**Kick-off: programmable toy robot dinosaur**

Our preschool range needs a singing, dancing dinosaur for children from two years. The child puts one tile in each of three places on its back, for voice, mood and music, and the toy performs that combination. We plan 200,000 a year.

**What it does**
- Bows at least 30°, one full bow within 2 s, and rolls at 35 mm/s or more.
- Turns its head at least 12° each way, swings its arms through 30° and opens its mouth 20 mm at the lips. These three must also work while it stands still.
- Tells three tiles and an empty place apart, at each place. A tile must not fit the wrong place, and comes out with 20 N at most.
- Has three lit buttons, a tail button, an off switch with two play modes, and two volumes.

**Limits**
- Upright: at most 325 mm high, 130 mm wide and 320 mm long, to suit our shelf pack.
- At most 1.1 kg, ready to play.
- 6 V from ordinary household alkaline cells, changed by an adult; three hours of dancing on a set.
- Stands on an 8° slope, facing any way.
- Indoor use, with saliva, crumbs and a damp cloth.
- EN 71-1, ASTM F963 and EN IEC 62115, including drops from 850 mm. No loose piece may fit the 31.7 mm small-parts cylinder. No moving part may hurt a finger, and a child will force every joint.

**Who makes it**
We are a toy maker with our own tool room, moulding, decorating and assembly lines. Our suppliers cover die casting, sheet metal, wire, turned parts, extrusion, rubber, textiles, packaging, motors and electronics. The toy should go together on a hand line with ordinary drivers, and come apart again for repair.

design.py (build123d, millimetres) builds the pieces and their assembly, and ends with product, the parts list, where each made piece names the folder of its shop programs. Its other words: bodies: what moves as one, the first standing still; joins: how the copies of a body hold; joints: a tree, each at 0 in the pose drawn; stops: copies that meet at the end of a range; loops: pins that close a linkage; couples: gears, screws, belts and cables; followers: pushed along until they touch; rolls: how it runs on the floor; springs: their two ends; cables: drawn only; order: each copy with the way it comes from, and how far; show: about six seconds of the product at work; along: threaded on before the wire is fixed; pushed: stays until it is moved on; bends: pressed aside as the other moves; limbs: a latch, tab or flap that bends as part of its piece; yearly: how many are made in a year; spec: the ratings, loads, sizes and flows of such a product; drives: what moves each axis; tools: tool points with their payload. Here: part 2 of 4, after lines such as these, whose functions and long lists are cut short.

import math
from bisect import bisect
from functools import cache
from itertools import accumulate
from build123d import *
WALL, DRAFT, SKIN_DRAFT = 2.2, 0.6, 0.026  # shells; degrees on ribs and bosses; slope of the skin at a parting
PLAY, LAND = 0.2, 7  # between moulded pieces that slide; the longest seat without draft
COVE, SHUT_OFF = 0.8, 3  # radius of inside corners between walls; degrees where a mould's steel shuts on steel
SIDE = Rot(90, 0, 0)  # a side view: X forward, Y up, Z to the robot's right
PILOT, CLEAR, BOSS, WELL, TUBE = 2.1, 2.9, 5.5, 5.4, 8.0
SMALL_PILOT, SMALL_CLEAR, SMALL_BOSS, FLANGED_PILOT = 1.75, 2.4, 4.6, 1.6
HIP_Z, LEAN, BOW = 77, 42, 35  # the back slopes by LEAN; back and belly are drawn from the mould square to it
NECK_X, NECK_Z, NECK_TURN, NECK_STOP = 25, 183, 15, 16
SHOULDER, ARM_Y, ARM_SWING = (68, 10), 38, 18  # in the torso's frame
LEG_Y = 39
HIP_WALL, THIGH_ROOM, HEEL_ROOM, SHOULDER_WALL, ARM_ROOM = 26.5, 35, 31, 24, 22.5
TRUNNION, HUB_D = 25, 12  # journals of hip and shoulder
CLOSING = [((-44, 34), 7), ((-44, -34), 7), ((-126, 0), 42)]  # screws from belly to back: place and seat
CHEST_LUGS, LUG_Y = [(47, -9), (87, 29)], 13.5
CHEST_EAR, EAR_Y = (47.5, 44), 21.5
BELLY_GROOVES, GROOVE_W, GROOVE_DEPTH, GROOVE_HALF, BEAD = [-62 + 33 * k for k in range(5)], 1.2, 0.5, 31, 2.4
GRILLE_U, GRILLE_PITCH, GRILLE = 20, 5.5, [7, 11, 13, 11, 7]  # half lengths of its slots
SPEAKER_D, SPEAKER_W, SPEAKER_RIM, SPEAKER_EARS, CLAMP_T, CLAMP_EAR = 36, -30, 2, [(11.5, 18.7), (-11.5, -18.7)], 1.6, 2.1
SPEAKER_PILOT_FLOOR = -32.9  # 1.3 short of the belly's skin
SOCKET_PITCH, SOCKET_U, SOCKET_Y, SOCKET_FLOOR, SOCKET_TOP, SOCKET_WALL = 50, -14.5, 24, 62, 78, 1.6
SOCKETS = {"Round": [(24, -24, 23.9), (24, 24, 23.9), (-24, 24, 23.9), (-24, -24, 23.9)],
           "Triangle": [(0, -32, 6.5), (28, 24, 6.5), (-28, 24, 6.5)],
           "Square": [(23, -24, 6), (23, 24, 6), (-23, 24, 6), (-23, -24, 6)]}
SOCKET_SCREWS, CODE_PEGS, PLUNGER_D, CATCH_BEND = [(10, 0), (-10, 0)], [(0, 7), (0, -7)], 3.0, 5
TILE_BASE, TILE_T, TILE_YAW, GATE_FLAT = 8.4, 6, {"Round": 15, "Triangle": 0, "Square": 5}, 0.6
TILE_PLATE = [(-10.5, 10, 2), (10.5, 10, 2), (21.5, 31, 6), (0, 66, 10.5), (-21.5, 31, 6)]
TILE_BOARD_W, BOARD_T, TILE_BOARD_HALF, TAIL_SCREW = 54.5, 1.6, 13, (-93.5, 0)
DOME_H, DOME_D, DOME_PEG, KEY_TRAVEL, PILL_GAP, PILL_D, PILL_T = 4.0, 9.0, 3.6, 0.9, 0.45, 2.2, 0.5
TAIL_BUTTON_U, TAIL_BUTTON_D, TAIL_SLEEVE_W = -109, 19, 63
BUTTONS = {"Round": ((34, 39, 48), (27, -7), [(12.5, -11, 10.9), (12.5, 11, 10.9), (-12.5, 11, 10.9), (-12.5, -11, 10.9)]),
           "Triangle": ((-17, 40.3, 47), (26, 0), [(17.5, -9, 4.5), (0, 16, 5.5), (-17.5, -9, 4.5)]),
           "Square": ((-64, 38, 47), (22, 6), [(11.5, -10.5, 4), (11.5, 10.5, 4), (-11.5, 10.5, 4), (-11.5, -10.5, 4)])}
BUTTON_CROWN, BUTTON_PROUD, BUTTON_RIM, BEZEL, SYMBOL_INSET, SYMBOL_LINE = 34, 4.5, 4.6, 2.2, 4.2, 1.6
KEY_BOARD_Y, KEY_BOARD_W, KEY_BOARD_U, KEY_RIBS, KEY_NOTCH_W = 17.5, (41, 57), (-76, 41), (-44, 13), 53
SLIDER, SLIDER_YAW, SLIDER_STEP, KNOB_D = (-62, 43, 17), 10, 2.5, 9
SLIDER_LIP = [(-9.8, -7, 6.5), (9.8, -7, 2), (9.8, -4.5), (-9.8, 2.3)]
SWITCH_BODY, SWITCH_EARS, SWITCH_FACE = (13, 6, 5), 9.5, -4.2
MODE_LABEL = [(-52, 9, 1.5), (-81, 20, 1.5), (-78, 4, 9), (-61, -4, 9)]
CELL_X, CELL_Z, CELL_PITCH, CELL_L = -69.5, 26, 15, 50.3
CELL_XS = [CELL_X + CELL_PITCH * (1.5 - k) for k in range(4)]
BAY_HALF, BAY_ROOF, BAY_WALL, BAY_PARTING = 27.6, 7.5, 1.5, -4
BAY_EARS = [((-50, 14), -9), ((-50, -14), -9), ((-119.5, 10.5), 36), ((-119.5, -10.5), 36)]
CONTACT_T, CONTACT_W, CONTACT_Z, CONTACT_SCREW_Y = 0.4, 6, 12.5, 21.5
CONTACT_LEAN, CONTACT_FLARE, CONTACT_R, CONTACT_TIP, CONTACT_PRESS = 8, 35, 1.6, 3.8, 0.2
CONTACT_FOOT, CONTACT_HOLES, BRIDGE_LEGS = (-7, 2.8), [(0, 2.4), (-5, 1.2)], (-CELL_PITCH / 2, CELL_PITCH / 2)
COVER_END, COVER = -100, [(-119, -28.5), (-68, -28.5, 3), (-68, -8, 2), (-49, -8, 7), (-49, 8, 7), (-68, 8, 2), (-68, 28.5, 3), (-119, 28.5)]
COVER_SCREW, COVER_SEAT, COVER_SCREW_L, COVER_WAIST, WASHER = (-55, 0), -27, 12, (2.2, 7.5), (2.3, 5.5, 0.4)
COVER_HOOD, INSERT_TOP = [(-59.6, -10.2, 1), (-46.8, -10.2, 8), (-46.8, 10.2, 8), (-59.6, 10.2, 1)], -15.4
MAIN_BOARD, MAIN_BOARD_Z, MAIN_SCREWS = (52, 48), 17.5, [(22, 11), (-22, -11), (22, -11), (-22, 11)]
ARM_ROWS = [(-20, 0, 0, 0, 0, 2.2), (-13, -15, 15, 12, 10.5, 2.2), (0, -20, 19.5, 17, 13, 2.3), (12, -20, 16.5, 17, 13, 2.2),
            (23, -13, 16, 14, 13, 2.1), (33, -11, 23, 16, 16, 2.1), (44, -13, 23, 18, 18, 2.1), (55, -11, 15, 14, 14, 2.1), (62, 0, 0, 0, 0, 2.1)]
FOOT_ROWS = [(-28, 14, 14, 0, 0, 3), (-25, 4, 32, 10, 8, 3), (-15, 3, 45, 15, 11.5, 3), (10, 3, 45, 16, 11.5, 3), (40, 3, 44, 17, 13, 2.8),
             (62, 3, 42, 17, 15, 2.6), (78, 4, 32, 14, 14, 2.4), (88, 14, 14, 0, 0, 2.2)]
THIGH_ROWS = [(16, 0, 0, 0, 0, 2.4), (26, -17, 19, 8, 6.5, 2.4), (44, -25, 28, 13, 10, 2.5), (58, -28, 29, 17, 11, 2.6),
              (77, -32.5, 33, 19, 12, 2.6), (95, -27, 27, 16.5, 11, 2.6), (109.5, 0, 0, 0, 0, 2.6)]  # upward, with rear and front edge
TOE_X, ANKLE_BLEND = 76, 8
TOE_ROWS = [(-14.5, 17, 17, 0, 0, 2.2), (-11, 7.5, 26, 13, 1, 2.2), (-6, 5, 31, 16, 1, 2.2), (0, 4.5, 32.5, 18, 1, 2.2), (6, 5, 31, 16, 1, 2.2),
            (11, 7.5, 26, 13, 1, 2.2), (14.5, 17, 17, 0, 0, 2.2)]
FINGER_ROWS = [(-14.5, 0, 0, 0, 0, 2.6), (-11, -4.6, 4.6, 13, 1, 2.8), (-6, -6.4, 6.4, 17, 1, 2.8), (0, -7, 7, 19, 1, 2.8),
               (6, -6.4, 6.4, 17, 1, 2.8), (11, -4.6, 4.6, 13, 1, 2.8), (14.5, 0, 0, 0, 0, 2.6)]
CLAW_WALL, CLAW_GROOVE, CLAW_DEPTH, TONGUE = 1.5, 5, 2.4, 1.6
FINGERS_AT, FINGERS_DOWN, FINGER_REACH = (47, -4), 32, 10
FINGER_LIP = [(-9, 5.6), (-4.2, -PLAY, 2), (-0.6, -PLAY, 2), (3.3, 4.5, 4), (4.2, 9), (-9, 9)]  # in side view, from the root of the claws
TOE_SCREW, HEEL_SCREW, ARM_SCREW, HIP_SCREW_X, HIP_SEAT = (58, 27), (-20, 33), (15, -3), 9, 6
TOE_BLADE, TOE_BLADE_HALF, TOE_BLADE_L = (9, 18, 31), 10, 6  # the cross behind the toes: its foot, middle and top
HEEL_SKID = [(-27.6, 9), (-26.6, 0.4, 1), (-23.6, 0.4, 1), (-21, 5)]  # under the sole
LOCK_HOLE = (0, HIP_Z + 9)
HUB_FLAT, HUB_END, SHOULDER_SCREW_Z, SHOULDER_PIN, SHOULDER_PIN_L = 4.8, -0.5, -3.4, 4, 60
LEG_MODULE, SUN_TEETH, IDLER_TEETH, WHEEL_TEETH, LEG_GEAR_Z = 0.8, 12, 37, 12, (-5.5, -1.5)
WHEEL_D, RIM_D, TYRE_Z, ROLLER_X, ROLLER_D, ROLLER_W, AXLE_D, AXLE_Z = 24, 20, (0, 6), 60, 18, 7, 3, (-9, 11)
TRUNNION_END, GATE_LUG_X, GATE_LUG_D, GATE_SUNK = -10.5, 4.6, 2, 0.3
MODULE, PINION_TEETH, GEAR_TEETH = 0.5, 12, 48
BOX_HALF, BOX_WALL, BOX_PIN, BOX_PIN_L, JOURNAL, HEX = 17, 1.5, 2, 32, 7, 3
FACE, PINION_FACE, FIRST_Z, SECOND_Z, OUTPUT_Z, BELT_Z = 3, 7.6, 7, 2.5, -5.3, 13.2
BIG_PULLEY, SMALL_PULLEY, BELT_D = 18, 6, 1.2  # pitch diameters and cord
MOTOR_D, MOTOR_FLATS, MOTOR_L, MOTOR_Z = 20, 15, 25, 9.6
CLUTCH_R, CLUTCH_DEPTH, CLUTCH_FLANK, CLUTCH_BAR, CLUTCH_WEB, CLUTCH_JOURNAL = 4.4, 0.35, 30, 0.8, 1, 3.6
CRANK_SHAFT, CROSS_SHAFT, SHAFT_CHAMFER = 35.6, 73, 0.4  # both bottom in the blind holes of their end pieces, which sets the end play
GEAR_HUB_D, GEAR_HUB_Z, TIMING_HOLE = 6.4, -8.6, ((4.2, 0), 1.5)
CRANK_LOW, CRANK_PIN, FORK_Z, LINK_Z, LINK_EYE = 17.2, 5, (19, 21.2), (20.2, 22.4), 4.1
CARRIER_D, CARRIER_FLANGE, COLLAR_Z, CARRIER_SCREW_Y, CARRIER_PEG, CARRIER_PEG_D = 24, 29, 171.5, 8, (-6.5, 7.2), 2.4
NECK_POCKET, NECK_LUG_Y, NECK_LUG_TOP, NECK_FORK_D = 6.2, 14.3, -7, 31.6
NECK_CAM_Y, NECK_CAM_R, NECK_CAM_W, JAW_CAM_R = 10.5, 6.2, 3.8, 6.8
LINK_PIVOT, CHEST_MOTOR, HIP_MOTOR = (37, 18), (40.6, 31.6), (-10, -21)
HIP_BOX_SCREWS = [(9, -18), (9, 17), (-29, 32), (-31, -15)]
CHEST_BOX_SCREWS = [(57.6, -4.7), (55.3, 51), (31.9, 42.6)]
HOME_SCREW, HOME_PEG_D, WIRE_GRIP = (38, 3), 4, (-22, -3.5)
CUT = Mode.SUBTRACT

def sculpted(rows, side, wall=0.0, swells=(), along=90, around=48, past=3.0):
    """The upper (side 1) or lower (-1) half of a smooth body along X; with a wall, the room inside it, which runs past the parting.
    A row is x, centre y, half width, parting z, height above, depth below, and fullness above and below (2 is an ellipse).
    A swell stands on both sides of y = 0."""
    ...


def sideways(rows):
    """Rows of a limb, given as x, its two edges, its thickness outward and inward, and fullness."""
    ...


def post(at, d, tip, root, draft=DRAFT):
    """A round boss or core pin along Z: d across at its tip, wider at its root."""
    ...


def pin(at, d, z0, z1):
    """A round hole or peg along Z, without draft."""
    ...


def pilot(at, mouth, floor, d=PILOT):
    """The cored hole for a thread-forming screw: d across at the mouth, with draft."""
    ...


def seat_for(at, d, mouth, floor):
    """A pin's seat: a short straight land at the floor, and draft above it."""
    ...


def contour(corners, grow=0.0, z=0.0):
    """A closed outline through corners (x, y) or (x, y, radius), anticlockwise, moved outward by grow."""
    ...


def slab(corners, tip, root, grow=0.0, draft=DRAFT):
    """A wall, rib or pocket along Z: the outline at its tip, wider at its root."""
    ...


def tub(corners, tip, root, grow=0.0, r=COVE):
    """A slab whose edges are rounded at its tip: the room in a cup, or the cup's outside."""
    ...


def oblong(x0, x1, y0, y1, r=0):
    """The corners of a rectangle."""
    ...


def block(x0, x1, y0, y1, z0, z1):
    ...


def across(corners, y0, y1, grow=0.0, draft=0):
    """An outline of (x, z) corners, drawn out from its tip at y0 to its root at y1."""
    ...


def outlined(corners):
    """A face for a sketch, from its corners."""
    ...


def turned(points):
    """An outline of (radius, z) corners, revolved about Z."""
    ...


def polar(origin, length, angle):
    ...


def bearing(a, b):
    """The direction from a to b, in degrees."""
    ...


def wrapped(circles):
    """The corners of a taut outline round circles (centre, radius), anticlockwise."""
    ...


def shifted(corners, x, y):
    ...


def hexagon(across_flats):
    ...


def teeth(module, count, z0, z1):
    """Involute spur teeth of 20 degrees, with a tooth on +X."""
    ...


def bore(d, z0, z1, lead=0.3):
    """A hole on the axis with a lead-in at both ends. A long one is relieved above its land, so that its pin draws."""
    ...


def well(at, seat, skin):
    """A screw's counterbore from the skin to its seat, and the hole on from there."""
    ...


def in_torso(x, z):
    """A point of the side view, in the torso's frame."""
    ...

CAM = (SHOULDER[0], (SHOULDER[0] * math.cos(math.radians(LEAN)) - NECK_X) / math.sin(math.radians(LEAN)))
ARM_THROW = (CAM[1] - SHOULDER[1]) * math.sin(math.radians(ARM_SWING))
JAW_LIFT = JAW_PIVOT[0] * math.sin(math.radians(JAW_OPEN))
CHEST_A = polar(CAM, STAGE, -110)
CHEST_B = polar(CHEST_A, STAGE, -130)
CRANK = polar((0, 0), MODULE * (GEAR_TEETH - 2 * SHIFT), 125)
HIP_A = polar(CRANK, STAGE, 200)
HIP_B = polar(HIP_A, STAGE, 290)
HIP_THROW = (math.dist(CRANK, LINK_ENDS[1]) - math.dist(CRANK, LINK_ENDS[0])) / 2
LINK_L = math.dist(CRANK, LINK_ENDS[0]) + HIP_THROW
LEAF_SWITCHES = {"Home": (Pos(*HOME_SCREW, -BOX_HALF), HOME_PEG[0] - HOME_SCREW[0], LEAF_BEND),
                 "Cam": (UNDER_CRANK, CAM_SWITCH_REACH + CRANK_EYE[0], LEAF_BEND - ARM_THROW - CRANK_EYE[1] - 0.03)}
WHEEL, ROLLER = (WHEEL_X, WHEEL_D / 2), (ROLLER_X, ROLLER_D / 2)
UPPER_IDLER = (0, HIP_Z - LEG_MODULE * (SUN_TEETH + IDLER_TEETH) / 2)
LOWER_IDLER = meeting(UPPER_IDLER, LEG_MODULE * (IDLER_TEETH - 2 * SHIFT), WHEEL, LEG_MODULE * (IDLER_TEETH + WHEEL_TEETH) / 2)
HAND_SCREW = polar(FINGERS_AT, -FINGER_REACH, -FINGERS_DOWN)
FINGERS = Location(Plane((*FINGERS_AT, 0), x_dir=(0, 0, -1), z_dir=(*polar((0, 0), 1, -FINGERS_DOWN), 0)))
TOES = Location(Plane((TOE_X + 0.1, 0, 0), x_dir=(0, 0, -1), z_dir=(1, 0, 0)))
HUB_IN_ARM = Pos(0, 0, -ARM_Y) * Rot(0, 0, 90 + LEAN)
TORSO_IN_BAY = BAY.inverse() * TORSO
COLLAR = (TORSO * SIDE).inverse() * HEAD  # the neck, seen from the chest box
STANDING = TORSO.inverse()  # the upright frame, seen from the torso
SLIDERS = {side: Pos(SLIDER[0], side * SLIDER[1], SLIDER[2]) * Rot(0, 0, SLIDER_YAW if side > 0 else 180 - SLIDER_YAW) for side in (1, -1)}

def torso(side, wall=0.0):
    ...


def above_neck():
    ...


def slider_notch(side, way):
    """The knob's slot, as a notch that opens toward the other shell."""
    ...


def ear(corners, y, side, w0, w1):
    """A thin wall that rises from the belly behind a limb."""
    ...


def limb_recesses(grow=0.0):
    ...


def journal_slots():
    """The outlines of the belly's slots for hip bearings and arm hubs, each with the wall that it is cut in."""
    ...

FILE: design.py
def make_belly():
    lugs = [((u, side * LUG_Y), w) for u, w in CHEST_LUGS for side in (1, -1)]
    speaker = (GRILLE_U, 0)
    clamp = [(GRILLE_U + x, y) for x, y in SPEAKER_EARS]
    switch_w = -SWITCH_BODY[2] / 2
    switch = [(x, SWITCH_FACE - SWITCH_BODY[1] / 2) for x in (SWITCH_EARS, -SWITCH_EARS)]
    slots = [(GRILLE_U + GRILLE_PITCH * (k - 2), half) for k, half in enumerate(GRILLE)]
    with BuildPart() as part:
        add(torso(-1))
        # Lips round the grille's slots and under the sliders, and the rim of the mode label
        raised = [slab(oblong(u - 2, u + 2, -half - 1.3, half + 1.3, 1.9), -55, -25, draft=0) for u, half in slots]
        lips = [across(shifted(SLIDER_LIP, SLIDER[0], SLIDER[2]), side * 30, side * 54) for side in (1, -1)]
        raised += [across(MODE_LABEL, 20, 55, 1.8).cut(across(MODE_LABEL, 10, 60)).fuse(lips[0]), lips[1]]
        add(torso(-1, -0.8) & Compound(raised))
        # Shallow grooves mark the plates of the belly
        grooves = [block(u - GROOVE_W / 2, u + GROOVE_W / 2, -GROOVE_HALF, GROOVE_HALF, -50, 0) for u in BELLY_GROOVES]
        add(Compound(grooves) - torso(-1, GROOVE_DEPTH), mode=CUT)
        add(limb_recesses(), mode=CUT)
        inside = limb_recesses(WALL)
        inside += [post(p, TUBE, w - 0.07, -45) for p, w in lugs] + [post(p, TUBE, seat + 14, -25) for p, seat in CLOSING]
        inside += [post(p, BOSS, w, -45) for p, w in BAY_EARS] + [post(p, BOSS, SPEAKER_W + SPEAKER_RIM, -48) for p in clamp]
        ring = post(speaker, SPEAKER_D + 3.2, SPEAKER_W + SPEAKER_RIM - 0.2, -50)
        inside.append(ring.cut(post(speaker, SPEAKER_D + 0.4, SPEAKER_W, -20), post(speaker, SPEAKER_D - 2, -51, -20)))
        inside += [post(p, SMALL_BOSS, switch_w, -45).moved(SLIDERS[side]) for p in switch for side in (1, -1)]
        inside.append(slab(COVER_HOOD, COVER_SEAT + 2 * WALL, -40))  # it stands on three sides of the cover's tongue
        add(torso(-1, WALL).cut(*inside), mode=CUT)
        u, w = SHOULDER
        ears = [ear([(-THIGH_ROOM - 1.5, 0), (THIGH_ROOM + 1.5, 0), (THIGH_ROOM + 1, THIGH_ROOM + 0.5, 14), (-THIGH_ROOM - 1, THIGH_ROOM + 0.5, 14)],
                    HIP_WALL, side, 0, THIGH_ROOM) for side in (1, -1)]
        ears += [ear([(u - ARM_ROOM - 1.5, 7), (u + 11.5, 15), (u + 11, w + ARM_ROOM + 4), (u - ARM_ROOM - 1, w + ARM_ROOM + 4, 8)], SHOULDER_WALL,
                     side, 5, w + ARM_ROOM + 4) for side in (1, -1)]
        # Baffles close the gaps in front of and behind the limbs
        ears += [slab(oblong(x, x + math.copysign(1.1, x - centre), side * (y - 1), side * (y + 14.5)), top, 2) for side in (1, -1)
                 for x, centre, y, top in ((-THIGH_ROOM - 0.4, 0, HIP_WALL, 24), (THIGH_ROOM + 0.5, 0, HIP_WALL, 24),
                                           (u - ARM_ROOM - 0.6, u, SHOULDER_WALL, 26))]
        # The front boss of each switch rises above the sloping rim
        add(ears + [post(p, SMALL_BOSS, switch_w, -45).moved(SLIDERS[side]) & block(-70, -40, -50, 50, 11, 20) for p, side in zip(switch, (1, -1))])
        bearings = [across(slot, side * 20, side * 28) for slot, _ in journal_slots() for side in (1, -1)]
        add([above_neck(), *bearings, *(slider_notch(side, 1) for side in (1, -1)), cover_window()], mode=CUT)
        # The cover's brass insert is melted into a boss on the hood from behind, down to a shoulder
        add(post(COVER_SCREW, 8, INSERT_TOP, COVER_SEAT + WALL + 1))
        holes = [pin(COVER_SCREW, 4, INSERT_TOP - 4, INSERT_TOP + 1), pin(COVER_SCREW, 3.2, -30, INSERT_TOP)]
        holes += [s for p, w in lugs for s in well(p, w - WALL, -50)] + [s for p, seat in CLOSING for s in well(p, seat, -30)]
        holes += [pilot(p, w, w - 8) for p, w in BAY_EARS]
        holes += [pilot(p, SPEAKER_W + SPEAKER_RIM, SPEAKER_PILOT_FLOOR, SMALL_PILOT) for p in clamp]
        holes += [pilot(p, switch_w, switch_w - 7, SMALL_PILOT).moved(SLIDERS[side]) for p in switch for side in (1, -1)]
        holes += [slab(oblong(u - 0.7, u + 0.7, -half, half, 0.65), -55, SPEAKER_W - 2, draft=0) for u, half in slots]
        add(holes, mode=CUT)
    return part.part


def cover_window(grow=0.0):
    """The opening under the cells; it ends a little inside the skin."""
    plan = slab(oblong(COVER_END, 20, -29.5, 29.5, 7), 0, 45, grow, 0).moved(STANDING)
    depth = [(-120, -50), (-45, -50), (-45, COVER_SEAT + WALL), (-60.5, COVER_SEAT + WALL), (-60.5, -19.5), (-120, 44)]
    return slab(COVER, 45, -45, grow - 0.6) & plan & across(depth, -40, 40)


def cover_tab():
    x = COVER_END
    hook = [(x + 7, 13.3), (x + 3, 17), (x - 3.5, 17.4), (x - 3.5, 15.75), (x + 0.4, 15.15), (x + 0.4, 14)]
    return across(hook, -7, 7).moved(STANDING) & slab(oblong(-125, -100, -6, 6), 30, 10)


def make_battery_cover():
    with BuildPart() as part:
        add(cover_window(-PLAY))
        add(torso(-1), mode=Mode.INTERSECT)
        # Two ribs keep the cells up, and a tab hooks behind the belly
        ribs = [slab(oblong(-108, -72, side * 12 - 0.6, side * 12 + 0.6), 30, -30) & block(-150, 0, -30, 30, 0, CELL_Z - 7.4).moved(STANDING)
                for side in (1, -1)]
        add(torso(-1, WALL).cut(post(COVER_SCREW, TUBE + 1, COVER_SEAT + WALL, -40), *ribs), mode=CUT)
        add(cover_tab())
        add([post(COVER_SCREW, 6.2, COVER_SEAT, -40), pin(COVER_SCREW, 3.2, -30, -20),
             pin(COVER_SCREW, WASHER[1] + PLAY, COVER_SEAT + WALL - WASHER[2] - 0.1, -20)], mode=CUT)
    return part.part


def bay_ears():
    """For each ear: its plate, which lies square to the belly's draw, the room under it, and its screw's slot."""
    ears, foot = [], block(-40, 0, -30, 30, BAY_ROOF, 20)  # the rear ears rise above the roof, and join it by a foot
    for (u, y), w in BAY_EARS:
        x, _, z = (TORSO_IN_BAY * Pos(u, y, w + WALL / 2)).position
        reach = 4 - (15 - z) * math.tan(math.radians(SHUT_OFF))
        corners = oblong(math.copysign(2 * CELL_PITCH + 0.15, x), x + math.copysign(reach, x), y - 3.5, y + 3.5)
        plan = slab([(a, b, 2) if abs(a) > abs(x) else (a, b) for a, b, *_ in corners], 15, -20, -0.3, SHUT_OFF)
        to_face, to_seat = (block(u - 40, u + 40, -30, 30, w - 40, high).moved(TORSO_IN_BAY) for high in (w + WALL, w))
        under = (plan & to_seat).cut(foot)
        slot = slab(oblong(x - 1.85, x + 1.85, y - CLEAR / 2, y + CLEAR / 2, 0.8), 15, -20, -0.1)
        ears.append(((plan & to_face).cut(under), under, slot & to_face))
    return ears


def make_battery_box():
    inside = oblong(-2 * CELL_PITCH - 0.2, 2 * CELL_PITCH + 0.2, -BAY_HALF, BAY_HALF, 0.5)
    top, xs = BAY_ROOF + BAY_WALL, [x - CELL_X for x in CELL_XS]
    contacts = [(x, side * CONTACT_SCREW_Y) for x, side, _ in CONTACTS]
    bay, (plates, under, slots) = slab(inside, BAY_ROOF, -21), zip(*bay_ears())
    with BuildPart() as part:
        add([slab(inside, top, BAY_PARTING, BAY_WALL + 0.1), slab(inside, 2 * BAY_PARTING - top, BAY_PARTING, BAY_WALL + 0.1)])
        add(bay, mode=CUT)
        add(torso(-1, WALL + 0.1).moved(TORSO_IN_BAY), mode=Mode.INTERSECT)
        add([slab(oblong(x - 0.5, x + 0.5, -15, 15), 3.2, BAY_ROOF + 0.5) for x in (-CELL_PITCH, 0, CELL_PITCH)])
        add([post(p, SMALL_BOSS, CONTACT_Z, top - 0.5) for p in contacts] + [post(p, BOSS, MAIN_BOARD_Z, top - 0.5) for p in MAIN_SCREWS])
        # A rib under the heel of each contact takes the leaf's push off its screw
        heel = CONTACT_SCREW_Y + CONTACT_FOOT[0]
        add([slab(oblong(x - 2.5, x + 2.5, side * heel, side * (heel + 1)), CONTACT_Z, top - 0.5) for x, side, _ in CONTACTS])
        add([plate.cut(bay) for plate in plates])
        add([*under, *slots, slab(oblong(-35, -29, -8, 8), -7, -20)], mode=CUT)  # the notch takes the cover's tab
        add([block(x - 3.6, x + 3.6, side * 24.2, side * (BAY_HALF - 0.1), BAY_ROOF - 1, 15) for x in xs for side in (1, -1)], mode=CUT)
        add([pilot(p, CONTACT_Z, BAY_ROOF - 1, SMALL_PILOT) for p in contacts] + [pilot(p, MAIN_BOARD_Z, top) for p in MAIN_SCREWS], mode=CUT)
    return part.part


# Where each contact is screwed on, on which side, and how many cells it touches
CONTACTS = [(CELL_PITCH, -1, 2), (-CELL_PITCH, -1, 2), (0, 1, 2), (1.5 * CELL_PITCH, 1, 1), (-1.5 * CELL_PITCH, 1, 1)]


def contact_path():
    """The leaf's inner face from the screw outward: the flat length to the first bend, and the leg's length between the bends."""
    lean, flare = math.radians(CONTACT_LEAN), math.radians(CONTACT_FLARE)
    leg = (CONTACT_Z - CONTACT_R * (1 + math.sin(lean)) - (CONTACT_R + CONTACT_T) * math.sin(lean)) / math.cos(lean)
    foot = (CELL_L / 2 - CONTACT_PRESS - CONTACT_SCREW_Y + leg * math.sin(lean) - CONTACT_R * math.cos(lean)
            + (CONTACT_R + CONTACT_T) * (1 - math.cos(lean)))
    return foot, leg, lean, flare


def contact(legs):
    foot, leg, *_ = contact_path()
    half = max(abs(x) for x in legs) + CONTACT_W / 2
    with BuildPart() as part:
        with BuildSketch(Plane.YZ) as leaf:
            with BuildLine():
                flat = Line((0, CONTACT_T / 2), (foot, CONTACT_T / 2))
                bend = JernArc(flat @ 1, flat % 1, CONTACT_R + CONTACT_T / 2, -90 - CONTACT_LEAN)
                down = Line(bend @ 1, bend @ 1 + (bend % 1) * leg)
                knee = JernArc(down @ 1, down % 1, CONTACT_R + CONTACT_T / 2, CONTACT_FLARE)
                Line(knee @ 1, knee @ 1 + (knee % 1) * CONTACT_TIP)
            trace(line_width=CONTACT_T)
        add([Solid.extrude(f, (CONTACT_W, 0, 0)).moved(Pos(x - CONTACT_W / 2, 0, 0)) for f in leaf.sketch.faces() for x in legs])
        add(block(-half, half, *CONTACT_FOOT, 0, CONTACT_T))
        add([pin((0, y), d, -1, 1) for y, d in CONTACT_HOLES], mode=CUT)
    return part.part


def make_bridge_contact():
    return contact(BRIDGE_LEGS)


def make_end_contact():
    return contact((0,))


def make_speaker_clamp():
    with BuildPart() as part:
        with BuildSketch():
            Circle(SPEAKER_D / 2 + 0.5)
            SlotCenterToCenter(math.dist(*SPEAKER_EARS), 7, rotation=bearing(*SPEAKER_EARS))
            Rectangle(SPEAKER_D - 3, 60, mode=Mode.INTERSECT)
            Circle(SPEAKER_D / 2 - 4.5, mode=CUT)
        extrude(amount=CLAMP_T)
        add([pin(p, BOSS, 0, CLAMP_EAR) for p in SPEAKER_EARS])
        add([pin(p, SMALL_CLEAR, 0, CLAMP_EAR) for p in SPEAKER_EARS], mode=CUT)
    return part.part


# ---------------------------------------------------------------- sockets, tiles and controls

def catch_window(side):
    high = SOCKET_TOP - SOCKET_FLOOR - 1.8
    return across([(-3.4, -1), (3.4, -1), (1.3, high), (-1.3, high)], side * (SOCKET_Y - SOCKET_WALL - 2.2), side * 30)


def tile_key(name, grow=0.0):
    """A rib in the socket and a notch in the tile, so that the code pegs meet their own plungers; a triangle needs none"""
    wall = SOCKETS[name][1][0] - SOCKET_WALL
    return [slab(oblong(wall - 3, wall + 0.6, -1.2, 1.2), 3, -0.5, grow)] if name != "Triangle" else []


def socket(name):
    top, low = SOCKET_TOP - SOCKET_FLOOR, TILE_BOARD_W - SOCKET_FLOOR
    with BuildPart() as part:
        add(slab(SOCKETS[name], top + 1, 0, -0.2))
        add(pin((0, top - 66), 132, -30, 30).moved(SIDE), mode=Mode.INTERSECT)
        add(tub(SOCKETS[name], SOCKET_WALL, top + 1, -SOCKET_WALL - 0.05), mode=CUT)
        add([catch_window(side) for side in (1, -1)], mode=CUT)
        add([post(p, BOSS, low, 0) for p in SOCKET_SCREWS] + [key.moved(Pos(0, 0, SOCKET_WALL)) for key in tile_key(name)])
        add([pilot(p, low, 0.3) for p in SOCKET_SCREWS] + [pin(p, PLUNGER_D + 0.3, -1, 3) for p in CODE_PEGS], mode=CUT)
    return part.part


def tile(name, pegs=CODE_PEGS):
    """Its plate lies along X; the base is turned under it."""
    inset, yaw = -SOCKET_WALL - 0.25, Rot(0, 0, -TILE_YAW[name])
    with BuildPart() as part:
        add(tub(SOCKETS[name], 0, TILE_BASE, inset - 0.09).moved(yaw))
        hollow = [tub(SOCKETS[name], TILE_BASE - 1.6, -1, inset - 1.8), *(key.moved(Pos(0, 0, 0.3)) for key in tile_key(name, 0.3))]
        add([s.moved(yaw) for s in hollow], mode=CUT)
        # A flat on the base keeps the gate's vestige off the socket
        flat = part.part.bounding_box().min.X + GATE_FLAT
        add(slab(oblong(flat - 5, flat, -30, 30), TILE_BASE, -1), mode=CUT)
        add([post(p, 1.8, 0.5, TILE_BASE - 1).moved(yaw) for p in pegs])  # code pegs
        for side in (1, -1):
            add(across(TILE_PLATE, side * TILE_T / 2, 0, -0.4, 7))
            add(across(oblong(-9, 9, TILE_BASE - 0.5, 12), side * 1.9, 0, draft=2))
            add(across(oblong(-8, 8, TILE_BASE - 0.5, TILE_BASE + 1), side * 4.2, 0, draft=2))  # the rail at its foot
            add(across(TILE_PLATE, side * 1.3, side * 4, -3, 10), mode=CUT)
    return part.part


def make_round_socket():
    return socket("Round")


def make_triangle_socket():
    return socket("Triangle")


def make_square_socket():
    return socket("Square")


def make_round_tile():
    return tile("Round")


def make_triangle_tile():
    return tile("Triangle")


def make_square_tile():
    return tile("Square")


def other_tiles():
    """The six tiles that are packed beside the toy, with one code peg each."""
    return [tile(name, [p]) for name in SOCKETS for p in CODE_PEGS]


def make_plunger():
    tip = SOCKET_FLOOR + SOCKET_WALL + 0.5 + KEY_TRAVEL - TILE_BOARD_W - DOME_H
    with BuildPart() as part:
        with BuildSketch(Plane.XZ):
            add(outlined([(0, 0), (3, 0), (3, 1.1), (PLUNGER_D / 2, 1.1), (PLUNGER_D / 2 - 0.05, tip - 0.3), (PLUNGER_D / 2 - 0.35, tip), (0, tip)]))
        revolve(axis=Axis.Z)
    return part.part


def make_key_dome():
    """It is moulded over a carbon pill, which bridges the pads halfway through the stroke; its post takes up the rest."""
    tip = PILL_GAP + PILL_T
    with BuildPart() as part:
        with BuildSketch(Plane.XZ):
            add(outlined([(0, tip), (PILL_D / 2, tip), (1.2, 2.2), (1.8, 2.2), (2.9, 0), (DOME_D / 2, 0), (DOME_D / 2, 0.8), (3.1, 0.8),
                          (2.2, 2.6), (2.1, DOME_H), (0, DOME_H)]))
        revolve(axis=Axis.Z)
        add([pin((x, 0), DOME_PEG_HOLE + 0.1, -BOARD_T, 0.4) for x in (DOME_PEG, -DOME_PEG)])
    return part.part


def button(name):
    """In a side view from the left, with its origin on the skin."""
    centre, (slope, yaw), outline = BUTTONS[name]
    tilt, reach = Rot(-slope, yaw, 0), KEY_BOARD_Y + BOARD_T + DOME_H - centre[1]
    half = contour(outline).bounding_box().max.X if name != "Triangle" else 12
    crown = [Solid.make_sphere(BUTTON_CROWN - t).moved(tilt * Pos(0, 0, BUTTON_PROUD - BUTTON_CROWN) * Rot(90, 0, -90)) for t in (0, 1.5, -0.5)]
    with BuildPart() as part:
        add(slab(outline, 12, -14, -0.2) & crown[0])
        add(slab(outline, 12, -3, -SYMBOL_INSET, 0).cut(slab(outline, 12, -3, -SYMBOL_INSET - SYMBOL_LINE, 0)) & crown[2])
        # Two ears bear on the inside of the back
        add(block(-half - 1.8, half + 1.8, -2, 2, -8, 0) & torso(1, WALL + 0.05).moved(button_place(name).inverse()))
        add(block(-30, 30, -30, 30, -30, -BUTTON_RIM).moved(tilt), mode=CUT)
        room = (slab(outline, 12, -14, -1.7) & crown[1]).solid()
        add(room.fillet(COVE, room.faces().filter_by(GeomType.SPHERE).edges()).cut(post((0, 0), 3.2, reach, 8)), mode=CUT)
        add(post((0, 0), 3.2, reach, 1))
    return part.part


def button_place(name):
    return Location(Plane(BUTTONS[name][0], x_dir=(-1, 0, 0), z_dir=(0, 1, 0)))


def make_round_button():
    return button("Round")


def make_triangle_button():
    return button("Triangle")


def make_square_button():
    return button("Square")


def make_tail_button():
    r, stem = TAIL_BUTTON_D / 2, TILE_BOARD_W + DOME_H - TAIL_SLEEVE_W
    with BuildPart() as part:
        with BuildSketch(Plane.XZ):
            add(outlined([(0, stem), (1.5, stem), (1.7, 12.6), (r - 1.7, 11.6, 2.5), (r - 1.5, -1.3), (r + 1.3, -1.3), (r + 1.3, 0), (r, 0),
                         (r - 0.15, 13.2, 4), (2, 14.4), (0, 14.4)]))
        revolve(axis=Axis.Z)
    return part.part


def make_slider_knob():
    r = KNOB_D / 2
    with BuildPart() as part:
        add(slab(oblong(-10, 10, -5.6, 5.6, 2), -2.9, SWITCH_FACE + 0.1, draft=0))
        with BuildSketch(Plane.XZ):
            add(outlined([(0, -3), (r, -3), (r - 0.1, 5.2, r - 0.6), (0, 5.2)]))
        revolve(axis=Axis.Z)
        add([slab(oblong(-1.1, 1.1, -1.1, 1.1), 2.4, -5, draft=0)], mode=CUT)
    return part.part


# ---------------------------------------------------------------- limbs

def arm(side, wall=0.0):
    return sculpted(sideways(ARM_ROWS), side, wall)


def leg(side, wall=0.0):
    foot = sculpted(sideways(FOOT_ROWS), side, wall, past=3.0)
    thigh = sculpted(sideways([(z, -front, -rear, *rest) for z, rear, front, *rest in THIGH_ROWS]), side, wall, past=2.0).moved(Rot(0, 0, 90))
    whole = foot.fuse(thigh)
    crease = [e for e in whole.edges().filter_by(GeomType.BSPLINE) if abs(e.center().Z) > 3 and 20 < e.center().Y < 55]
    return whole if wall else whole.fillet(ANKLE_BLEND, crease)


def claws(rows):
    high, middle = max(r[3] for r in rows), abs(rows[0][1])
    grooves = tuple(((x, middle, high), (2.6, 40, high * 0.6), (0, 0, -CLAW_DEPTH), 4, 0) for x in (CLAW_GROOVE, -CLAW_GROOVE))
    return sculpted(sideways(rows), 1, 0.0, grooves)


def claw_hollow(rows):
    return sculpted(sideways([(x, low, top, out * 0.87, *rest) for x, low, top, out, *rest in rows]), 1, CLAW_WALL, past=1.5)


def make_hand_claws():
    with BuildPart() as part:
        add(claws(FINGER_ROWS))
        add(claw_hollow(FINGER_ROWS).cut(slab(oblong(-TONGUE / 2, TONGUE / 2, -3.4, 3.4), -2, 30)), mode=CUT)
        # A tongue is clamped between the arm's halves
        tongue = slab(oblong(-FINGER_REACH - 3.4, 1, -3.3, 3.3), -TONGUE / 2, TONGUE / 2, draft=0)
        add(tongue.cut(pin((-FINGER_REACH, 0), CLEAR, -2, 2)).moved(Rot(0, -90, 0)))
    return part.part


def toe_screw_hole():
    return pin(TOE_SCREW, CLEAR, -30, 2).moved(TOES.inverse())


def make_toe_claws():
    """A cross of two blades sits in the foot's end wall and takes twist and side load; the toe screw passes through the upright one"""
    (low, middle, top), (x, y), half = TOE_BLADE, TOE_SCREW, TONGUE / 2 - 0.06
    end = x - TOE_X - 4.1
    upright, level = slab(oblong(-half, half, 0, 40), end, 30), slab(oblong(-20, 20, middle - half, middle + half), -TOE_BLADE_L, 30)
    side_view = [(TOE_X + 1, low), (TOE_X + 1, top), (x - 4, top - 0.3, 3), (x - 4, y - 4, 3), (TOE_X - TOE_BLADE_L - 3, y - 4.2),
                 (TOE_X - TOE_BLADE_L, middle + 1), (TOE_X - TOE_BLADE_L, low + 0.3)]
    with BuildPart() as part:
        add(claws(TOE_ROWS))
        for pocket in claw_hollow(TOE_ROWS).cut(upright, level).solids():
            add(pocket.fillet(COVE, [e for e in pocket.edges() if e.center().Z > 2]), mode=CUT)
        add(upright & slab(side_view, -3, 3, draft=0).moved(TOES.inverse()))
        add(level & slab(oblong(-TOE_BLADE_HALF, TOE_BLADE_HALF, 0, 40), -TOE_BLADE_L - 1, 1))
        add(toe_screw_hole(), mode=CUT)
    return part.part


def finger_window():
    """Where the fist would run out to a feather edge beside the claws, its lip ends in a land of 0.7"""
    half, thick = FINGER_ROWS[-1][0] + 0.3, FINGER_ROWS[3][2] + 0.3
    window = Solid.extrude(Face(Wire(Edge.make_ellipse(half, thick))), (0, 0, 25)).moved(Pos(0, 0, -PLAY))
    return window.fuse(slab(FINGER_LIP, -20, 20, draft=0).moved(Location(Plane.YZ))).moved(FINGERS)


def arm_outer(hand):
    with BuildPart() as part:
        add(arm(1))
        add(arm(1, WALL).cut(post(ARM_SCREW, BOSS, -1, 20), post(HAND_SCREW, BOSS, TONGUE / 2, 20)), mode=CUT)
        add([finger_window(), pilot(ARM_SCREW, 0, 12.5), pilot(HAND_SCREW, 0, 15)], mode=CUT)
        if hand == "left":
            mirror(about=Plane.XY, mode=Mode.REPLACE)
    return part.part


def spigot(grow=0.0):
    """The end of an arm's hub, with two flats"""
    tip, root = ARM_Y + HUB_END, SHOULDER_WALL + 0.3
    return post((0, 0), HUB_D - 0.4 + 2 * grow, tip, root) & slab(oblong(-HUB_FLAT, HUB_FLAT, -9, 9), tip, root, grow)


def hub_socket():
    """The screw draws one flat tight, and the play lies on the other side."""
    return spigot(PLAY / 2).moved(HUB_IN_ARM * Pos(PLAY / 2, 0, 0))


def screw_notch(d, start, end):
    """The shoulder screw goes in from below, through notches at the seam"""
    z = ARM_Y + SHOULDER_SCREW_Z
    return across(oblong(-d / 2, d / 2, z - d / 2, z + 9, d / 2 - 0.05), start, end).moved(HUB_IN_ARM * Rot(0, 0, 90))


def arm_inner(hand):
    face, half = SHOULDER_WALL + 0.3 - ARM_Y, HUB_FLAT + WALL
    notches = [screw_notch(CLEAR, 3, half + 1), screw_notch(WELL, half + 2, 30)]
    with BuildPart() as part:
        add(arm(-1))
        add(post((0, 0), 17, face, -10.8, 3))
        sleeve = slab(oblong(-half, half, -7.8, 7.8, 4.5), ARM_Y + HUB_END, ARM_Y - 15).moved(HUB_IN_ARM)
        add(arm(-1, WALL).cut(post(ARM_SCREW, TUBE, 1, -20), post(HAND_SCREW, TUBE, -TONGUE / 2, -20), sleeve), mode=CUT)
        add([finger_window(), hub_socket(), *notches, *well(ARM_SCREW, -WALL, -20), *well(HAND_SCREW, -WALL - TONGUE / 2, -20)], mode=CUT)
        if hand == "left":
            mirror(about=Plane.XY, mode=Mode.REPLACE)
    return part.part


def toe_cut(side):
    return slab(oblong(TOE_X, 100, -5, 50), -side, side * 30)


def blade_slot(side):
    """It holds the level blade of the toe claws by its tip. The core that forms it shuts on the cavity, so it leans on all sides."""
    middle, half = TOE_BLADE[1], TONGUE / 2 + 0.15
    return slab(oblong(TOE_X - WALL - 1, TOE_X, middle - half, middle + half), side * (TOE_BLADE_HALF + 0.25), -side, draft=SHUT_OFF)


def toe_wall(side):
    """It closes the foot behind the claws"""
    return slab(oblong(TOE_X - WALL, 100, -5, 50), -side * 4, side * 30)


def heel_skid(side):
    """It lands when the tail is pressed, so that the toy falls back on its feet."""
    return slab(HEEL_SKID, side * 3, 0)

def leg_windows(side):
    tyre, gear = pin(WHEEL, WHEEL_D + 2, TYRE_Z[0] - 1, TYRE_Z[1] + 0.7), post(WHEEL, LEG_MODULE * (WHEEL_TEETH + 3.6), LEG_GEAR_Z[0] - 0.5, 0)
    (low, _, top), half = TOE_BLADE, TONGUE / 2 + 0.15
    cross = [block(TOE_X - WALL - 1, TOE_X + 1, low - 0.15, top + 0.15, -half - 0.2, half + 0.2), blade_slot(side)]
    return [toe_cut(side), *cross, tyre, gear, pin(ROLLER, ROLLER_D + 2, -ROLLER_W / 2 - 0.2, ROLLER_W / 2 + 0.2)]


def leg_outer(hand):
    hips, axles = [(x, HIP_Z) for x in (HIP_SCREW_X, -HIP_SCREW_X)], [UPPER_IDLER, LOWER_IDLER, WHEEL, ROLLER]
    ends = [LEG_GEAR_Z[1] + 1.8, LEG_GEAR_Z[1] + 1.8, TYRE_Z[1] + 0.7, ROLLER_W / 2 + 0.2]
    with BuildPart() as part:
        add([leg(1), heel_skid(1)])
        inside = [post(p, TUBE, HIP_SEAT - WALL, 22) for p in hips] + [post(HEEL_SCREW, BOSS, -1, 20), post(TOE_SCREW, BOSS, TONGUE / 2, 20)]
        inside += [post(p, BOSS, end, 22) for p, end in zip(axles, ends)]
        inside.append(slab(oblong(-3, 3, HIP_Z - 0.5, HIP_Z + 0.5), LEG_GEAR_Z[1] + 0.5, 22))  # keeps the hip pinion on its shaft
        add(leg(1, WALL).cut(*inside, toe_wall(1)), mode=CUT)
        add(leg_windows(1), mode=CUT)
        holes = [s for p in hips for s in (post(p, WELL, HIP_SEAT, 22), pin(p, CLEAR, 0, 8))] + [pilot(HEEL_SCREW, 0, 9), pilot(TOE_SCREW, 0, 12.5)]
        add(holes + [post(p, AXLE_D + 0.02, AXLE_Z[1] + 0.2, -1) for p in axles], mode=CUT)
        if hand == "right":  # the keyhole for the packaging lock
            add([pin(LOCK_HOLE, 5.5, 15, 22), slab(shifted(oblong(-1, 1, -4.6, 4.6), *LOCK_HOLE), 15, 22, draft=0)], mode=CUT)
        else:
            mirror(about=Plane.XY, mode=Mode.REPLACE)
    return part.part


def leg_inner(hand):
    hip, axles = (0, HIP_Z), [UPPER_IDLER, LOWER_IDLER, WHEEL, ROLLER]
    ends = [LEG_GEAR_Z[0] - 0.5] * 3 + [-ROLLER_W / 2 - 0.2]
    with BuildPart() as part:
        add([leg(-1), heel_skid(-1)])
        add(post(hip, TRUNNION + 6, HIP_WALL + 0.3 - LEG_Y, -9.6, 3))
        inside = [post(HEEL_SCREW, TUBE, 1, -20), post(TOE_SCREW, TUBE, -TONGUE / 2, -20), post(hip, TRUNNION + 3, TRUNNION_END + 1.8, -15)]
        inside += [post(p, BOSS, end, -18) for p, end in zip(axles, ends)]
        add(leg(-1, WALL).cut(*inside, toe_wall(-1)), mode=CUT)
        add(leg_windows(-1), mode=CUT)
        holes = [post(hip, TRUNNION + PLAY, TRUNNION_END, -15), pin(hip, 12, -12, -5),
                 *(pin((x, HIP_Z), BOSS + 0.5, -12, -5) for x in (HIP_SCREW_X, -HIP_SCREW_X))]
        holes += [slab(oblong(-HIP_SCREW_X, HIP_SCREW_X, HIP_Z - 2, HIP_Z + 2), -12, -5, draft=0), *well(HEEL_SCREW, -WALL, -20),
                  *well(TOE_SCREW, -WALL - TONGUE / 2, -20)]
        add(holes + [pin(p, AXLE_D + 0.04, AXLE_Z[0], 1) for p in axles], mode=CUT)
        if hand == "left":
            mirror(about=Plane.XY, mode=Mode.REPLACE)
    return part.part


def make_right_arm_outer():
    return arm_outer("right")


def make_left_arm_outer():
    return arm_outer("left")


def make_right_arm_inner():
    return arm_inner("right")


def make_left_arm_inner():
    return arm_inner("left")


def make_right_leg_outer():
    return leg_outer("right")


def make_left_leg_outer():
    return leg_outer("left")


def make_right_leg_inner():
    return leg_inner("right")


def make_left_leg_inner():
    return leg_inner("left")


# ---------------------------------------------------------------- gearboxes, all

def motor_nest():
    """Four stepped ribs in the lid hold the motor's pulley end. The one on +X stands between the belt's runs and takes their pull."""
    shoulder, mouth, floor = MOTOR_Z + 0.1, MOTOR_Z - 4.6, BOX_HALF - BOX_WALL + 1
    ribs = []
    for turn, face in ((0, MOTOR_FLATS), (90, MOTOR_D), (180, MOTOR_FLATS), (270, MOTOR_D)):
        r, back = face / 2 + 0.04, face / 2 + (2 if face == MOTOR_FLATS else 3.2)
        step = [(r - 2.6, floor), (r - 2.5, shoulder), (r, shoulder), (r + 0.04, mouth + 1), (r + 0.6, mouth), (back, mouth), (back + 0.2, floor)]
        ribs.append((across(step, -2, 2) & slab(oblong(0, 15, -1, 1), mouth - 1, floor + 1)).moved(Rot(0, 0, turn)))
    return ribs


def gearbox(outline, side, motor, a, b, screws, solid=()):
    """Half a gearbox: side 1 is the right one. The motor's flats face the pulley at a; a and b carry the gear pins."""
    floor, aim = side * (BOX_HALF - BOX_WALL), Pos(*motor, 0) * Rot(0, 0, bearing(motor, a))
    with BuildPart() as part:
        add(tub(outline, side * BOX_HALF, 0, r=BOX_WALL))
        if side > 0:
            inside = [post(a, 5, BELT_Z + 2.1, floor + 1), post(b, 5, FIRST_Z + FACE + 0.2, floor + 1),
                      *(post(p, TUBE, -1, floor + 1) for p in screws)]
            inside += [rib.moved(aim) for rib in motor_nest()]
            holes = [post(p, BOX_PIN + 0.02, BOX_HALF, 8) for p in (a, b)] + [pin(motor, 4, 14, 18)] + [s for p in screws for s in well(p, WALL, 18)]
        else:
            inside = [post(a, 5, SECOND_Z - PINION_FACE - 0.1, floor - 1), post(b, 5, FIRST_Z - PINION_FACE - 0.1, floor - 1),
                      *(post(p, BOSS + 1.2, 1, floor - 1) for p in screws)]
            inside += [slab(oblong(x * (MOTOR_FLATS / 2 + 0.2), x * (MOTOR_FLATS / 2 + 1.3), -4, 4), -6.5, floor - 1).moved(aim) for x in (1, -1)]
            holes = [seat_for(p, BOX_PIN - 0.03, 0, BOX_HALF - BOX_PIN_L) for p in (a, b)] + [pilot(p, 0, -7.5) for p in screws]
            holes += [post(p, 3, -9, -BOX_HALF) for p in screws]
            holes += [pin(motor, 10.2, -18, -14), *(block(-1.6, 1.6, y * 6.4, y * 9, -18, -14).moved(aim) for y in (1, -1))]
        add(tub(outline, floor, -side * 0.5, -BOX_WALL).cut(*inside, *solid), mode=CUT)
        add(holes, mode=CUT)
    return part.part


def hip_box(side):
    corner, wheel, end = 4.6, MODULE * GEAR_TEETH / 2 + 2.8, side * (LEG_Y + TRUNNION_END)
    low, front, top, rear = ((p, corner) for p in HIP_BOX_SCREWS)
    outline = wrapped([low, ((0, 0), wheel), front, (CRANK, wheel), top, (HIP_A, wheel), rear, (HIP_MOTOR, 13.2)])
    posts, tip = [(x, 0) for x in (HIP_SCREW_X, -HIP_SCREW_X)], side * (LEG_Y + HIP_SEAT - WALL)
    inner = 13.2 if side > 0 else BOX_WALL - BOX_HALF  # the crank's bearing is longer on the link's side
    sleeve = [post(CRANK, JOURNAL + 3, inner, BOX_HALF)] if side > 0 else []
    with BuildPart() as part:
        add(gearbox(outline, side, HIP_MOTOR, HIP_A, HIP_B, HIP_BOX_SCREWS, sleeve))
        add(post((0, 0), TRUNNION - 0.2, end, side * (BOX_HALF - 0.5)))
        room = post((0, 0), TRUNNION - 4, end - side * 2, side * (BOX_HALF - 2))
        add(room.fillet(COVE, room.faces().sort_by(Axis.Z)[-1 if side > 0 else 0].edges()), mode=CUT)
        add([post(p, BOSS, tip, end - side) for p in posts])
        if side < 0:  # one peg closes the home switch, and two guide the motor's wires
            add(post(HIP_BOX_SCREWS[1], HOME_PEG_D, -BOX_HALF - 4.5, -8).cut(post(HIP_BOX_SCREWS[1], 1.8, -9, -BOX_HALF - 5)))
            add([post(polar(WIRE_GRIP, r, 120), 2.4, -BOX_HALF - 6, 0.5 - BOX_HALF) for r in (1.85, -1.85)])
        add([pilot(p, tip, end) for p in posts], mode=CUT)
        add([bore(JOURNAL + PLAY, *sorted((end, end - side * 2))), bore(JOURNAL + PLAY, *sorted((side * BOX_HALF, inner))).moved(Pos(*CRANK, 0))],
            mode=CUT)
    return part.part


def neck_pocket(side, wall=0.0):
    """The room for a lug of the neck carrier, or the box round that room."""
    floor = COLLAR_Z - NECK_Z - (0.5 if wall else 3)
    mouth = oblong(-NECK_POCKET - wall, NECK_POCKET + wall, floor, NECK_LUG_TOP + 0.3 + wall)
    return across(mouth, -side * (NECK_LUG_Y + 0.5 + wall), 0, draft=DRAFT)


def collar_bore(side):
    return pin((0, 0), CARRIER_D + 0.6, COLLAR_Z - NECK_Z - 3, 2).fuse(neck_pocket(side)).moved(COLLAR)


def chest_holes(side):
    """The holes of the ear and the lugs, run out toward the belly."""
    u, w = CHEST_EAR
    holes = [pin((u, -side * EAR_Y), CLEAR, -13, w + WALL)]
    holes += [pilot((u, -side * LUG_Y), w - 0.2, w + 6.5).fuse(pin((u, -side * LUG_Y), 4, -13, w - 0.2)) for u, w in CHEST_LUGS]
    return [s.moved(SIDE.inverse()) for s in holes]


def coved_rib(x0, x1, half, tip, floor):
    """A rib along X that hangs from a floor above it, with a cove on each face."""
    flank = [(half, tip), (half + (floor - tip) * math.tan(math.radians(DRAFT)), floor + 0.02, COVE), (half + 1, floor + 0.02), (half + 1, floor + 1)]
    return slab(flank + [(-y, *rest) for y, *rest in reversed(flank)], x0, x1, draft=0).moved(Location(Plane.YZ))


def chest_box(side):
    (u0, w0), (u1, w1) = CHEST_LUGS
    outline = [(37, w0, 3), (63, w0, 5), (78.6, 11.6, 8), (79.5, w1, 1.6), (u1 + 3.2, w1, 2.4), (*in_torso(NECK_X + 17, COLLAR_Z), 2.4),
               (*in_torso(NECK_X - 16.5, COLLAR_Z), 2.4), (58.5, 56.6, 4), (50.7, 54.6, 4.4), (50.7, 47.2, 1.6),
               (27.3, 47.2, 4.6), (27.3, 22, 10)]
    half = block(-200, 200, -200, 200, 0, side * 40)
    lugs = [slab(oblong(u - 2.7, u + 3, w, w + 7.4), side * (FIRST_Z + FACE + 0.4), side * BOX_HALF) for u, w in CHEST_LUGS]
    switches = [place for place, *_ in LEAF_SWITCHES.values()]
    pads = [slab(oblong(x, SMALL_BOSS / 2, -SMALL_BOSS / 2, SMALL_BOSS / 2, 2), 7.5, 0).moved(place) for place, x in zip(switches, (-6, -2.3))]
    # A rib from wall to wall takes the hip link's push
    ribs = FIRST_Z + FACE + 0.4
    beam = coved_rib(-12, 46, 0.9, ribs, BOX_HALF - BOX_WALL).moved(Pos(*LINK_PIVOT, 0) * Rot(0, 0, bearing(LINK_PIVOT, CHEST_B)))
    extra = [post(LINK_PIVOT, 5, 14, BOX_HALF), beam, post(SHOULDER, 7, ribs, BOX_HALF)] if side > 0 else pads
    thrust = side * (FORK_Z[0] - PLAY)
    with BuildPart() as part:
        add(gearbox(outline, side, CHEST_MOTOR, CHEST_A, CHEST_B, CHEST_BOX_SCREWS, lugs + extra))
        # The split collar of the neck, with a lid that closes the torso
        lid = across(oblong(-30, 30, -1, 0.2), -side * 25, 0, draft=DRAFT) & pin((0, 0), 47, -3, 3)
        collar = [pin((0, 0), CARRIER_D + 3.6, COLLAR_Z - NECK_Z - 0.5, -0.5), neck_pocket(side, 1.6), lid]
        add([s.moved(COLLAR) & half for s in collar])
        add(collar_bore(side), mode=CUT)
        u, w = CHEST_EAR
        add(slab(oblong(u - 3.2, u + 3.2, w + 0.04, w + WALL - 0.04, 0.5), side * (EAR_Y + 3), side * 16))
        add(chest_holes(side), mode=CUT)
        add(bore(JOURNAL + PLAY, *sorted((side * BOX_HALF, side * (BOX_HALF - BOX_WALL)))).moved(Pos(*CAM, 0)), mode=CUT)
        add(post(SHOULDER, 8, thrust, side * 16.5))
        add([pin(SHOULDER, SHOULDER_PIN + 0.04, side * 15.4, thrust), post(SHOULDER, SHOULDER_PIN + 0.04, side * 15.4, side * 9)], mode=CUT)
        if side > 0:
            add([post(LINK_PIVOT, 2 * LINK_EYE, LINK_Z[0] - 0.1, 16.5), pin(LINK_PIVOT, CRANK_PIN, 17, LINK_Z[1] + PLAY)])
            add(pilot(LINK_PIVOT, LINK_Z[1] + PLAY, 15.5, FLANGED_PILOT), mode=CUT)
        else:
            # Each leaf switch lies against a rib
            add([slab(oblong(-3.5, 3.5, -4.1, -3.1), -1.6, 0.5).moved(place) for place in switches])
            add([pilot((0, 0), 0, 7.5, SMALL_PILOT).moved(place) for place in switches], mode=CUT)
    return part.part


def make_hip_box_right():
    return hip_box(1)


def make_hip_box_left():
    return hip_box(-1)


def make_chest_box_right():
    return chest_box(1)


def make_chest_box_left():
    return chest_box(-1)


def hex_hole(mouth, end, turn=0):
    """A press of 0.09 on the hexagonal shafts, with a lead-in at its mouth."""
    way = math.copysign(1, end - mouth)
    lead_in = turned([(0, mouth), (1.85, mouth), (1.25, mouth + way * 0.7), (0, mouth + way * 0.7)])
    return slab(hexagon(HEX - 0.09), mouth, end, draft=0).moved(Rot(0, 0, turn)).fuse(lead_in)


def spacer(root, tip, floor):
    """A long hub, which is the shoulder for the output gear, and its hole: loose at first, then hexagonal down to its floor."""
    land = floor + math.copysign(LAND, tip - floor)
    return post((0, 0), GEAR_HUB_D, tip, root), hex_hole(land, floor).fuse(post((0, 0), 3.7, land, tip))


def dish(r0, r1, face, depth):
    """A ring cored out of a wheel's face."""
    way = math.copysign(1, depth)
    return turned([(r0, face - way), (r1, face - way), (r1 - 0.2, face + depth), (r0 + 0.2, face + depth)])


def groove(pitch_d):
    """The rim of a pulley, with a groove of 60 degrees for the round belt."""
    r, half = pitch_d / 2, 1.8 * math.tan(math.radians(30))
    return [(r + 0.6, -1.8), (r + 0.6, -half), (r - 0.9, -0.17), (r - 0.9, 0.17), (r + 0.6, half), (r + 0.6, 1.8)]


def pinion_teeth(low, high):
    """Chamfered at the end that slides into mesh."""
    r = MODULE * PINION_TEETH / 2
    return teeth(MODULE, PINION_TEETH, low, high) & turned([(0, low), (r - 0.1, low), (r + 1, low + 0.8), (r + 1, high), (0, high)])


def make_motor_pulley():
    with BuildPart() as part:
        with BuildSketch(Plane.XZ):
            add(outlined([(0, -1.8), *groove(SMALL_PULLEY), (0, 1.8)]))
        revolve(axis=Axis.Z)
        add(bore(1.92, -1.8, 1.8, 0.2), mode=CUT)
    return part.part


def make_pulley_wheel():
    low = SECOND_Z + FACE + 0.2 - BELT_Z
    with BuildPart() as part:
        with BuildSketch(Plane.XZ):
            add(outlined([(0, -1.8), *groove(BIG_PULLEY), (2.2, 1.8), (2.2, 2), (0, 2)]))
        revolve(axis=Axis.Z)
        add(dish(2.6, BIG_PULLEY / 2 - 2.2, 1.8, -1.9), mode=CUT)
        add(pinion_teeth(low, -1.8))
        add(bore(BOX_PIN + 0.08, low, 2), mode=CUT)
    return part.part


def make_first_gear():
    with BuildPart() as part:
        add(teeth(MODULE, GEAR_TEETH, 0, FACE))
        add(dish(3.4, 9.6, FACE, -1.4), mode=CUT)
        add(pinion_teeth(-PINION_FACE, 0))
        add(bore(BOX_PIN + 0.08, -PINION_FACE, FACE), mode=CUT)
    return part.part


def clutch_tooth(grow=0.0):
    """A tooth on +Y that points at the axis."""
    tip, high = CLUTCH_R - CLUTCH_DEPTH - grow, 0.8
    foot = 0.1 + grow + high / math.tan(math.radians(CLUTCH_FLANK))
    return outlined([(-0.1 - grow, tip), (0.1 + grow, tip), (foot, tip + high), (-foot, tip + high)])


def make_clutch_wheel():
    """Two spring bars hold a tooth each in the pinion's star. They let go either way at 0.14 N m at the crank, before the motor stalls."""
    inner = CLUTCH_R + 0.3
    with BuildPart() as part:
        add(teeth(MODULE, GEAR_TEETH, 0, FACE))
        with BuildSketch():
            Circle(9.8)
            with GridLocations(0, 2 * inner + CLUTCH_BAR, 1, 2):
                Rectangle(20, CLUTCH_BAR, mode=CUT)
            with PolarLocations(0, 2):
                add(clutch_tooth(), mode=CUT)
        extrude(amount=FACE, mode=CUT)
        with BuildSketch(Plane.XY.offset(FACE)):
            Rectangle(20, 6)
            Circle(CLUTCH_JOURNAL / 2 + 0.05, mode=CUT)
        extrude(amount=-CLUTCH_WEB)
    return part.part


def make_clutch_pinion():
    with BuildPart() as part:
        with BuildSketch():
            Circle(CLUTCH_R)
            with PolarLocations(0, PINION_TEETH):
                add(clutch_tooth(0.02), mode=CUT)
        extrude(amount=FACE - CLUTCH_WEB)
        add([pinion_teeth(-PINION_FACE, 0), pin((0, 0), CLUTCH_JOURNAL, 0, FACE)])
        add(bore(BOX_PIN + 0.08, -PINION_FACE, FACE, 0.1), mode=CUT)
    return part.part


def make_output_gear():
    with BuildPart() as part:
        add(teeth(MODULE, GEAR_TEETH, 0, FACE))
        add(dish(3.4, 9.6, 0, 1.2), mode=CUT)
        add(post((0, 0), GEAR_HUB_D, GEAR_HUB_Z - OUTPUT_Z, FACE + 0.1))
        add(hex_hole(GEAR_HUB_Z - OUTPUT_Z, 4), mode=CUT)
    return part.part


def make_shaft_bush():
    r, inner = JOURNAL / 2, BOX_WALL - BOX_HALF + 0.6
    hub, hole = spacer(inner, GEAR_HUB_Z, -CRANK_SHAFT / 2)
    with BuildPart() as part:
        with BuildSketch(Plane.XZ):
            add(outlined([(0, -CRANK_LOW - 1.6), (r + 1, -CRANK_LOW - 1.6), (r + 1, -CRANK_LOW), (r, -CRANK_LOW), (r, inner - 0.3), (r - 0.2, inner),
                          (0, inner)]))
        revolve(axis=Axis.Z)
        add(hub)
        add(hole, mode=CUT)
    return part.part


def crank(throw, journal, hub, web, lever):
    """Its journal and then its hub reach in to those places, and its pin through the lever."""
    high, r = lever[0] - 0.3, JOURNAL / 2
    with BuildPart() as part:
        with BuildSketch(Plane.XY.offset(CRANK_LOW)):
            Circle(web)
            with Locations((throw, 0)):
                Circle(LINK_EYE)
            make_hull()
        extrude(amount=high - CRANK_LOW)
        add([turned([(0, journal), (r - 0.3, journal), (r, journal + 0.3), (r, CRANK_LOW), (0, CRANK_LOW)]), pin((0, 0), 5.1, hub, CRANK_LOW),
             pin((throw, 0), CRANK_PIN, high, lever[1] + PLAY)])
        add([hex_hole(hub, CRANK_SHAFT / 2), pin((throw, 0), FLANGED_PILOT, CRANK_LOW, lever[1] + 1)], mode=CUT)
    return part.part


def make_hip_crank():
    return crank(HIP_THROW, 12.4, 12.4, 7, LINK_Z)


def make_arm_crank():
    return crank(ARM_THROW, 14.3, NECK_CAM_Y + NECK_CAM_W / 2, 6, FORK_Z)


def make_hip_link():
    with BuildPart() as part:
        with BuildSketch():
            with Locations((LINK_L / 2, 0)):
                Rectangle(LINK_L, 7.2)
            with Locations((0, 0), (LINK_L, 0)):
                Circle(LINK_EYE)
                Circle((CRANK_PIN + PLAY) / 2, mode=CUT)
        extrude(amount=LINK_Z[1] - LINK_Z[0])
    return part.part


def hub_pilot():
    return pilot((0, 0), -HUB_FLAT - 0.1, HUB_FLAT - 1).moved(Pos(0, 0, ARM_Y + SHOULDER_SCREW_Z) * Rot(0, 90, 0))


def make_arm_hub():
    """It turns on the steel shoulder pin. The crank's pin runs in the slot of its lever, and the arm is screwed to its tongue."""
    reach, (low, high), end = CAM[1] - SHOULDER[1], FORK_Z, SHOULDER_PIN_L / 2
    with BuildPart() as part:
        with BuildSketch(Plane.XY.offset(low)):
            with Locations((0, 0), (reach, 0)):
                Circle(HUB_D / 2 + 1.5)
            with Locations((reach + ARM_THROW + 0.3, 0)):
                Circle(5)
            make_hull()
            with Locations((reach, 0)):
                SlotCenterToCenter(2 * ARM_THROW + 0.6, CRANK_PIN + PLAY, mode=CUT)
        extrude(amount=high - low)
        add([pin((0, 0), HUB_D, high, SHOULDER_WALL + 0.3), spigot()])
        add([slab(oblong(-9, 9, side * 2.7, side * 9), end + 1.2, ARM_Y) for side in (1, -1)], mode=CUT)
        add([seat_for((0, 0), SHOULDER_PIN + 0.1, low, end + 0.3), hub_pilot()], mode=CUT)
    return part.part


def make_jaw_cam():
    """Two lobes: the mouth opens twice a turn. One pin of the press runs through the timing holes of both cams."""
    with BuildPart() as part:
        with BuildSketch():
            Ellipse(JAW_CAM_R, JAW_CAM_R + JAW_LIFT)
        extrude(amount=3.8)
        with BuildSketch(Plane.XY.offset(3.8)):
            Ellipse(JAW_CAM_R - 1.3, JAW_CAM_R + JAW_LIFT - 1.8)
            Circle(3, mode=CUT)
        extrude(amount=-2, mode=CUT)
        add([hex_hole(0, 4, LEAN), pin(*TIMING_HOLE, -1, 4)], mode=CUT)
    return part.part
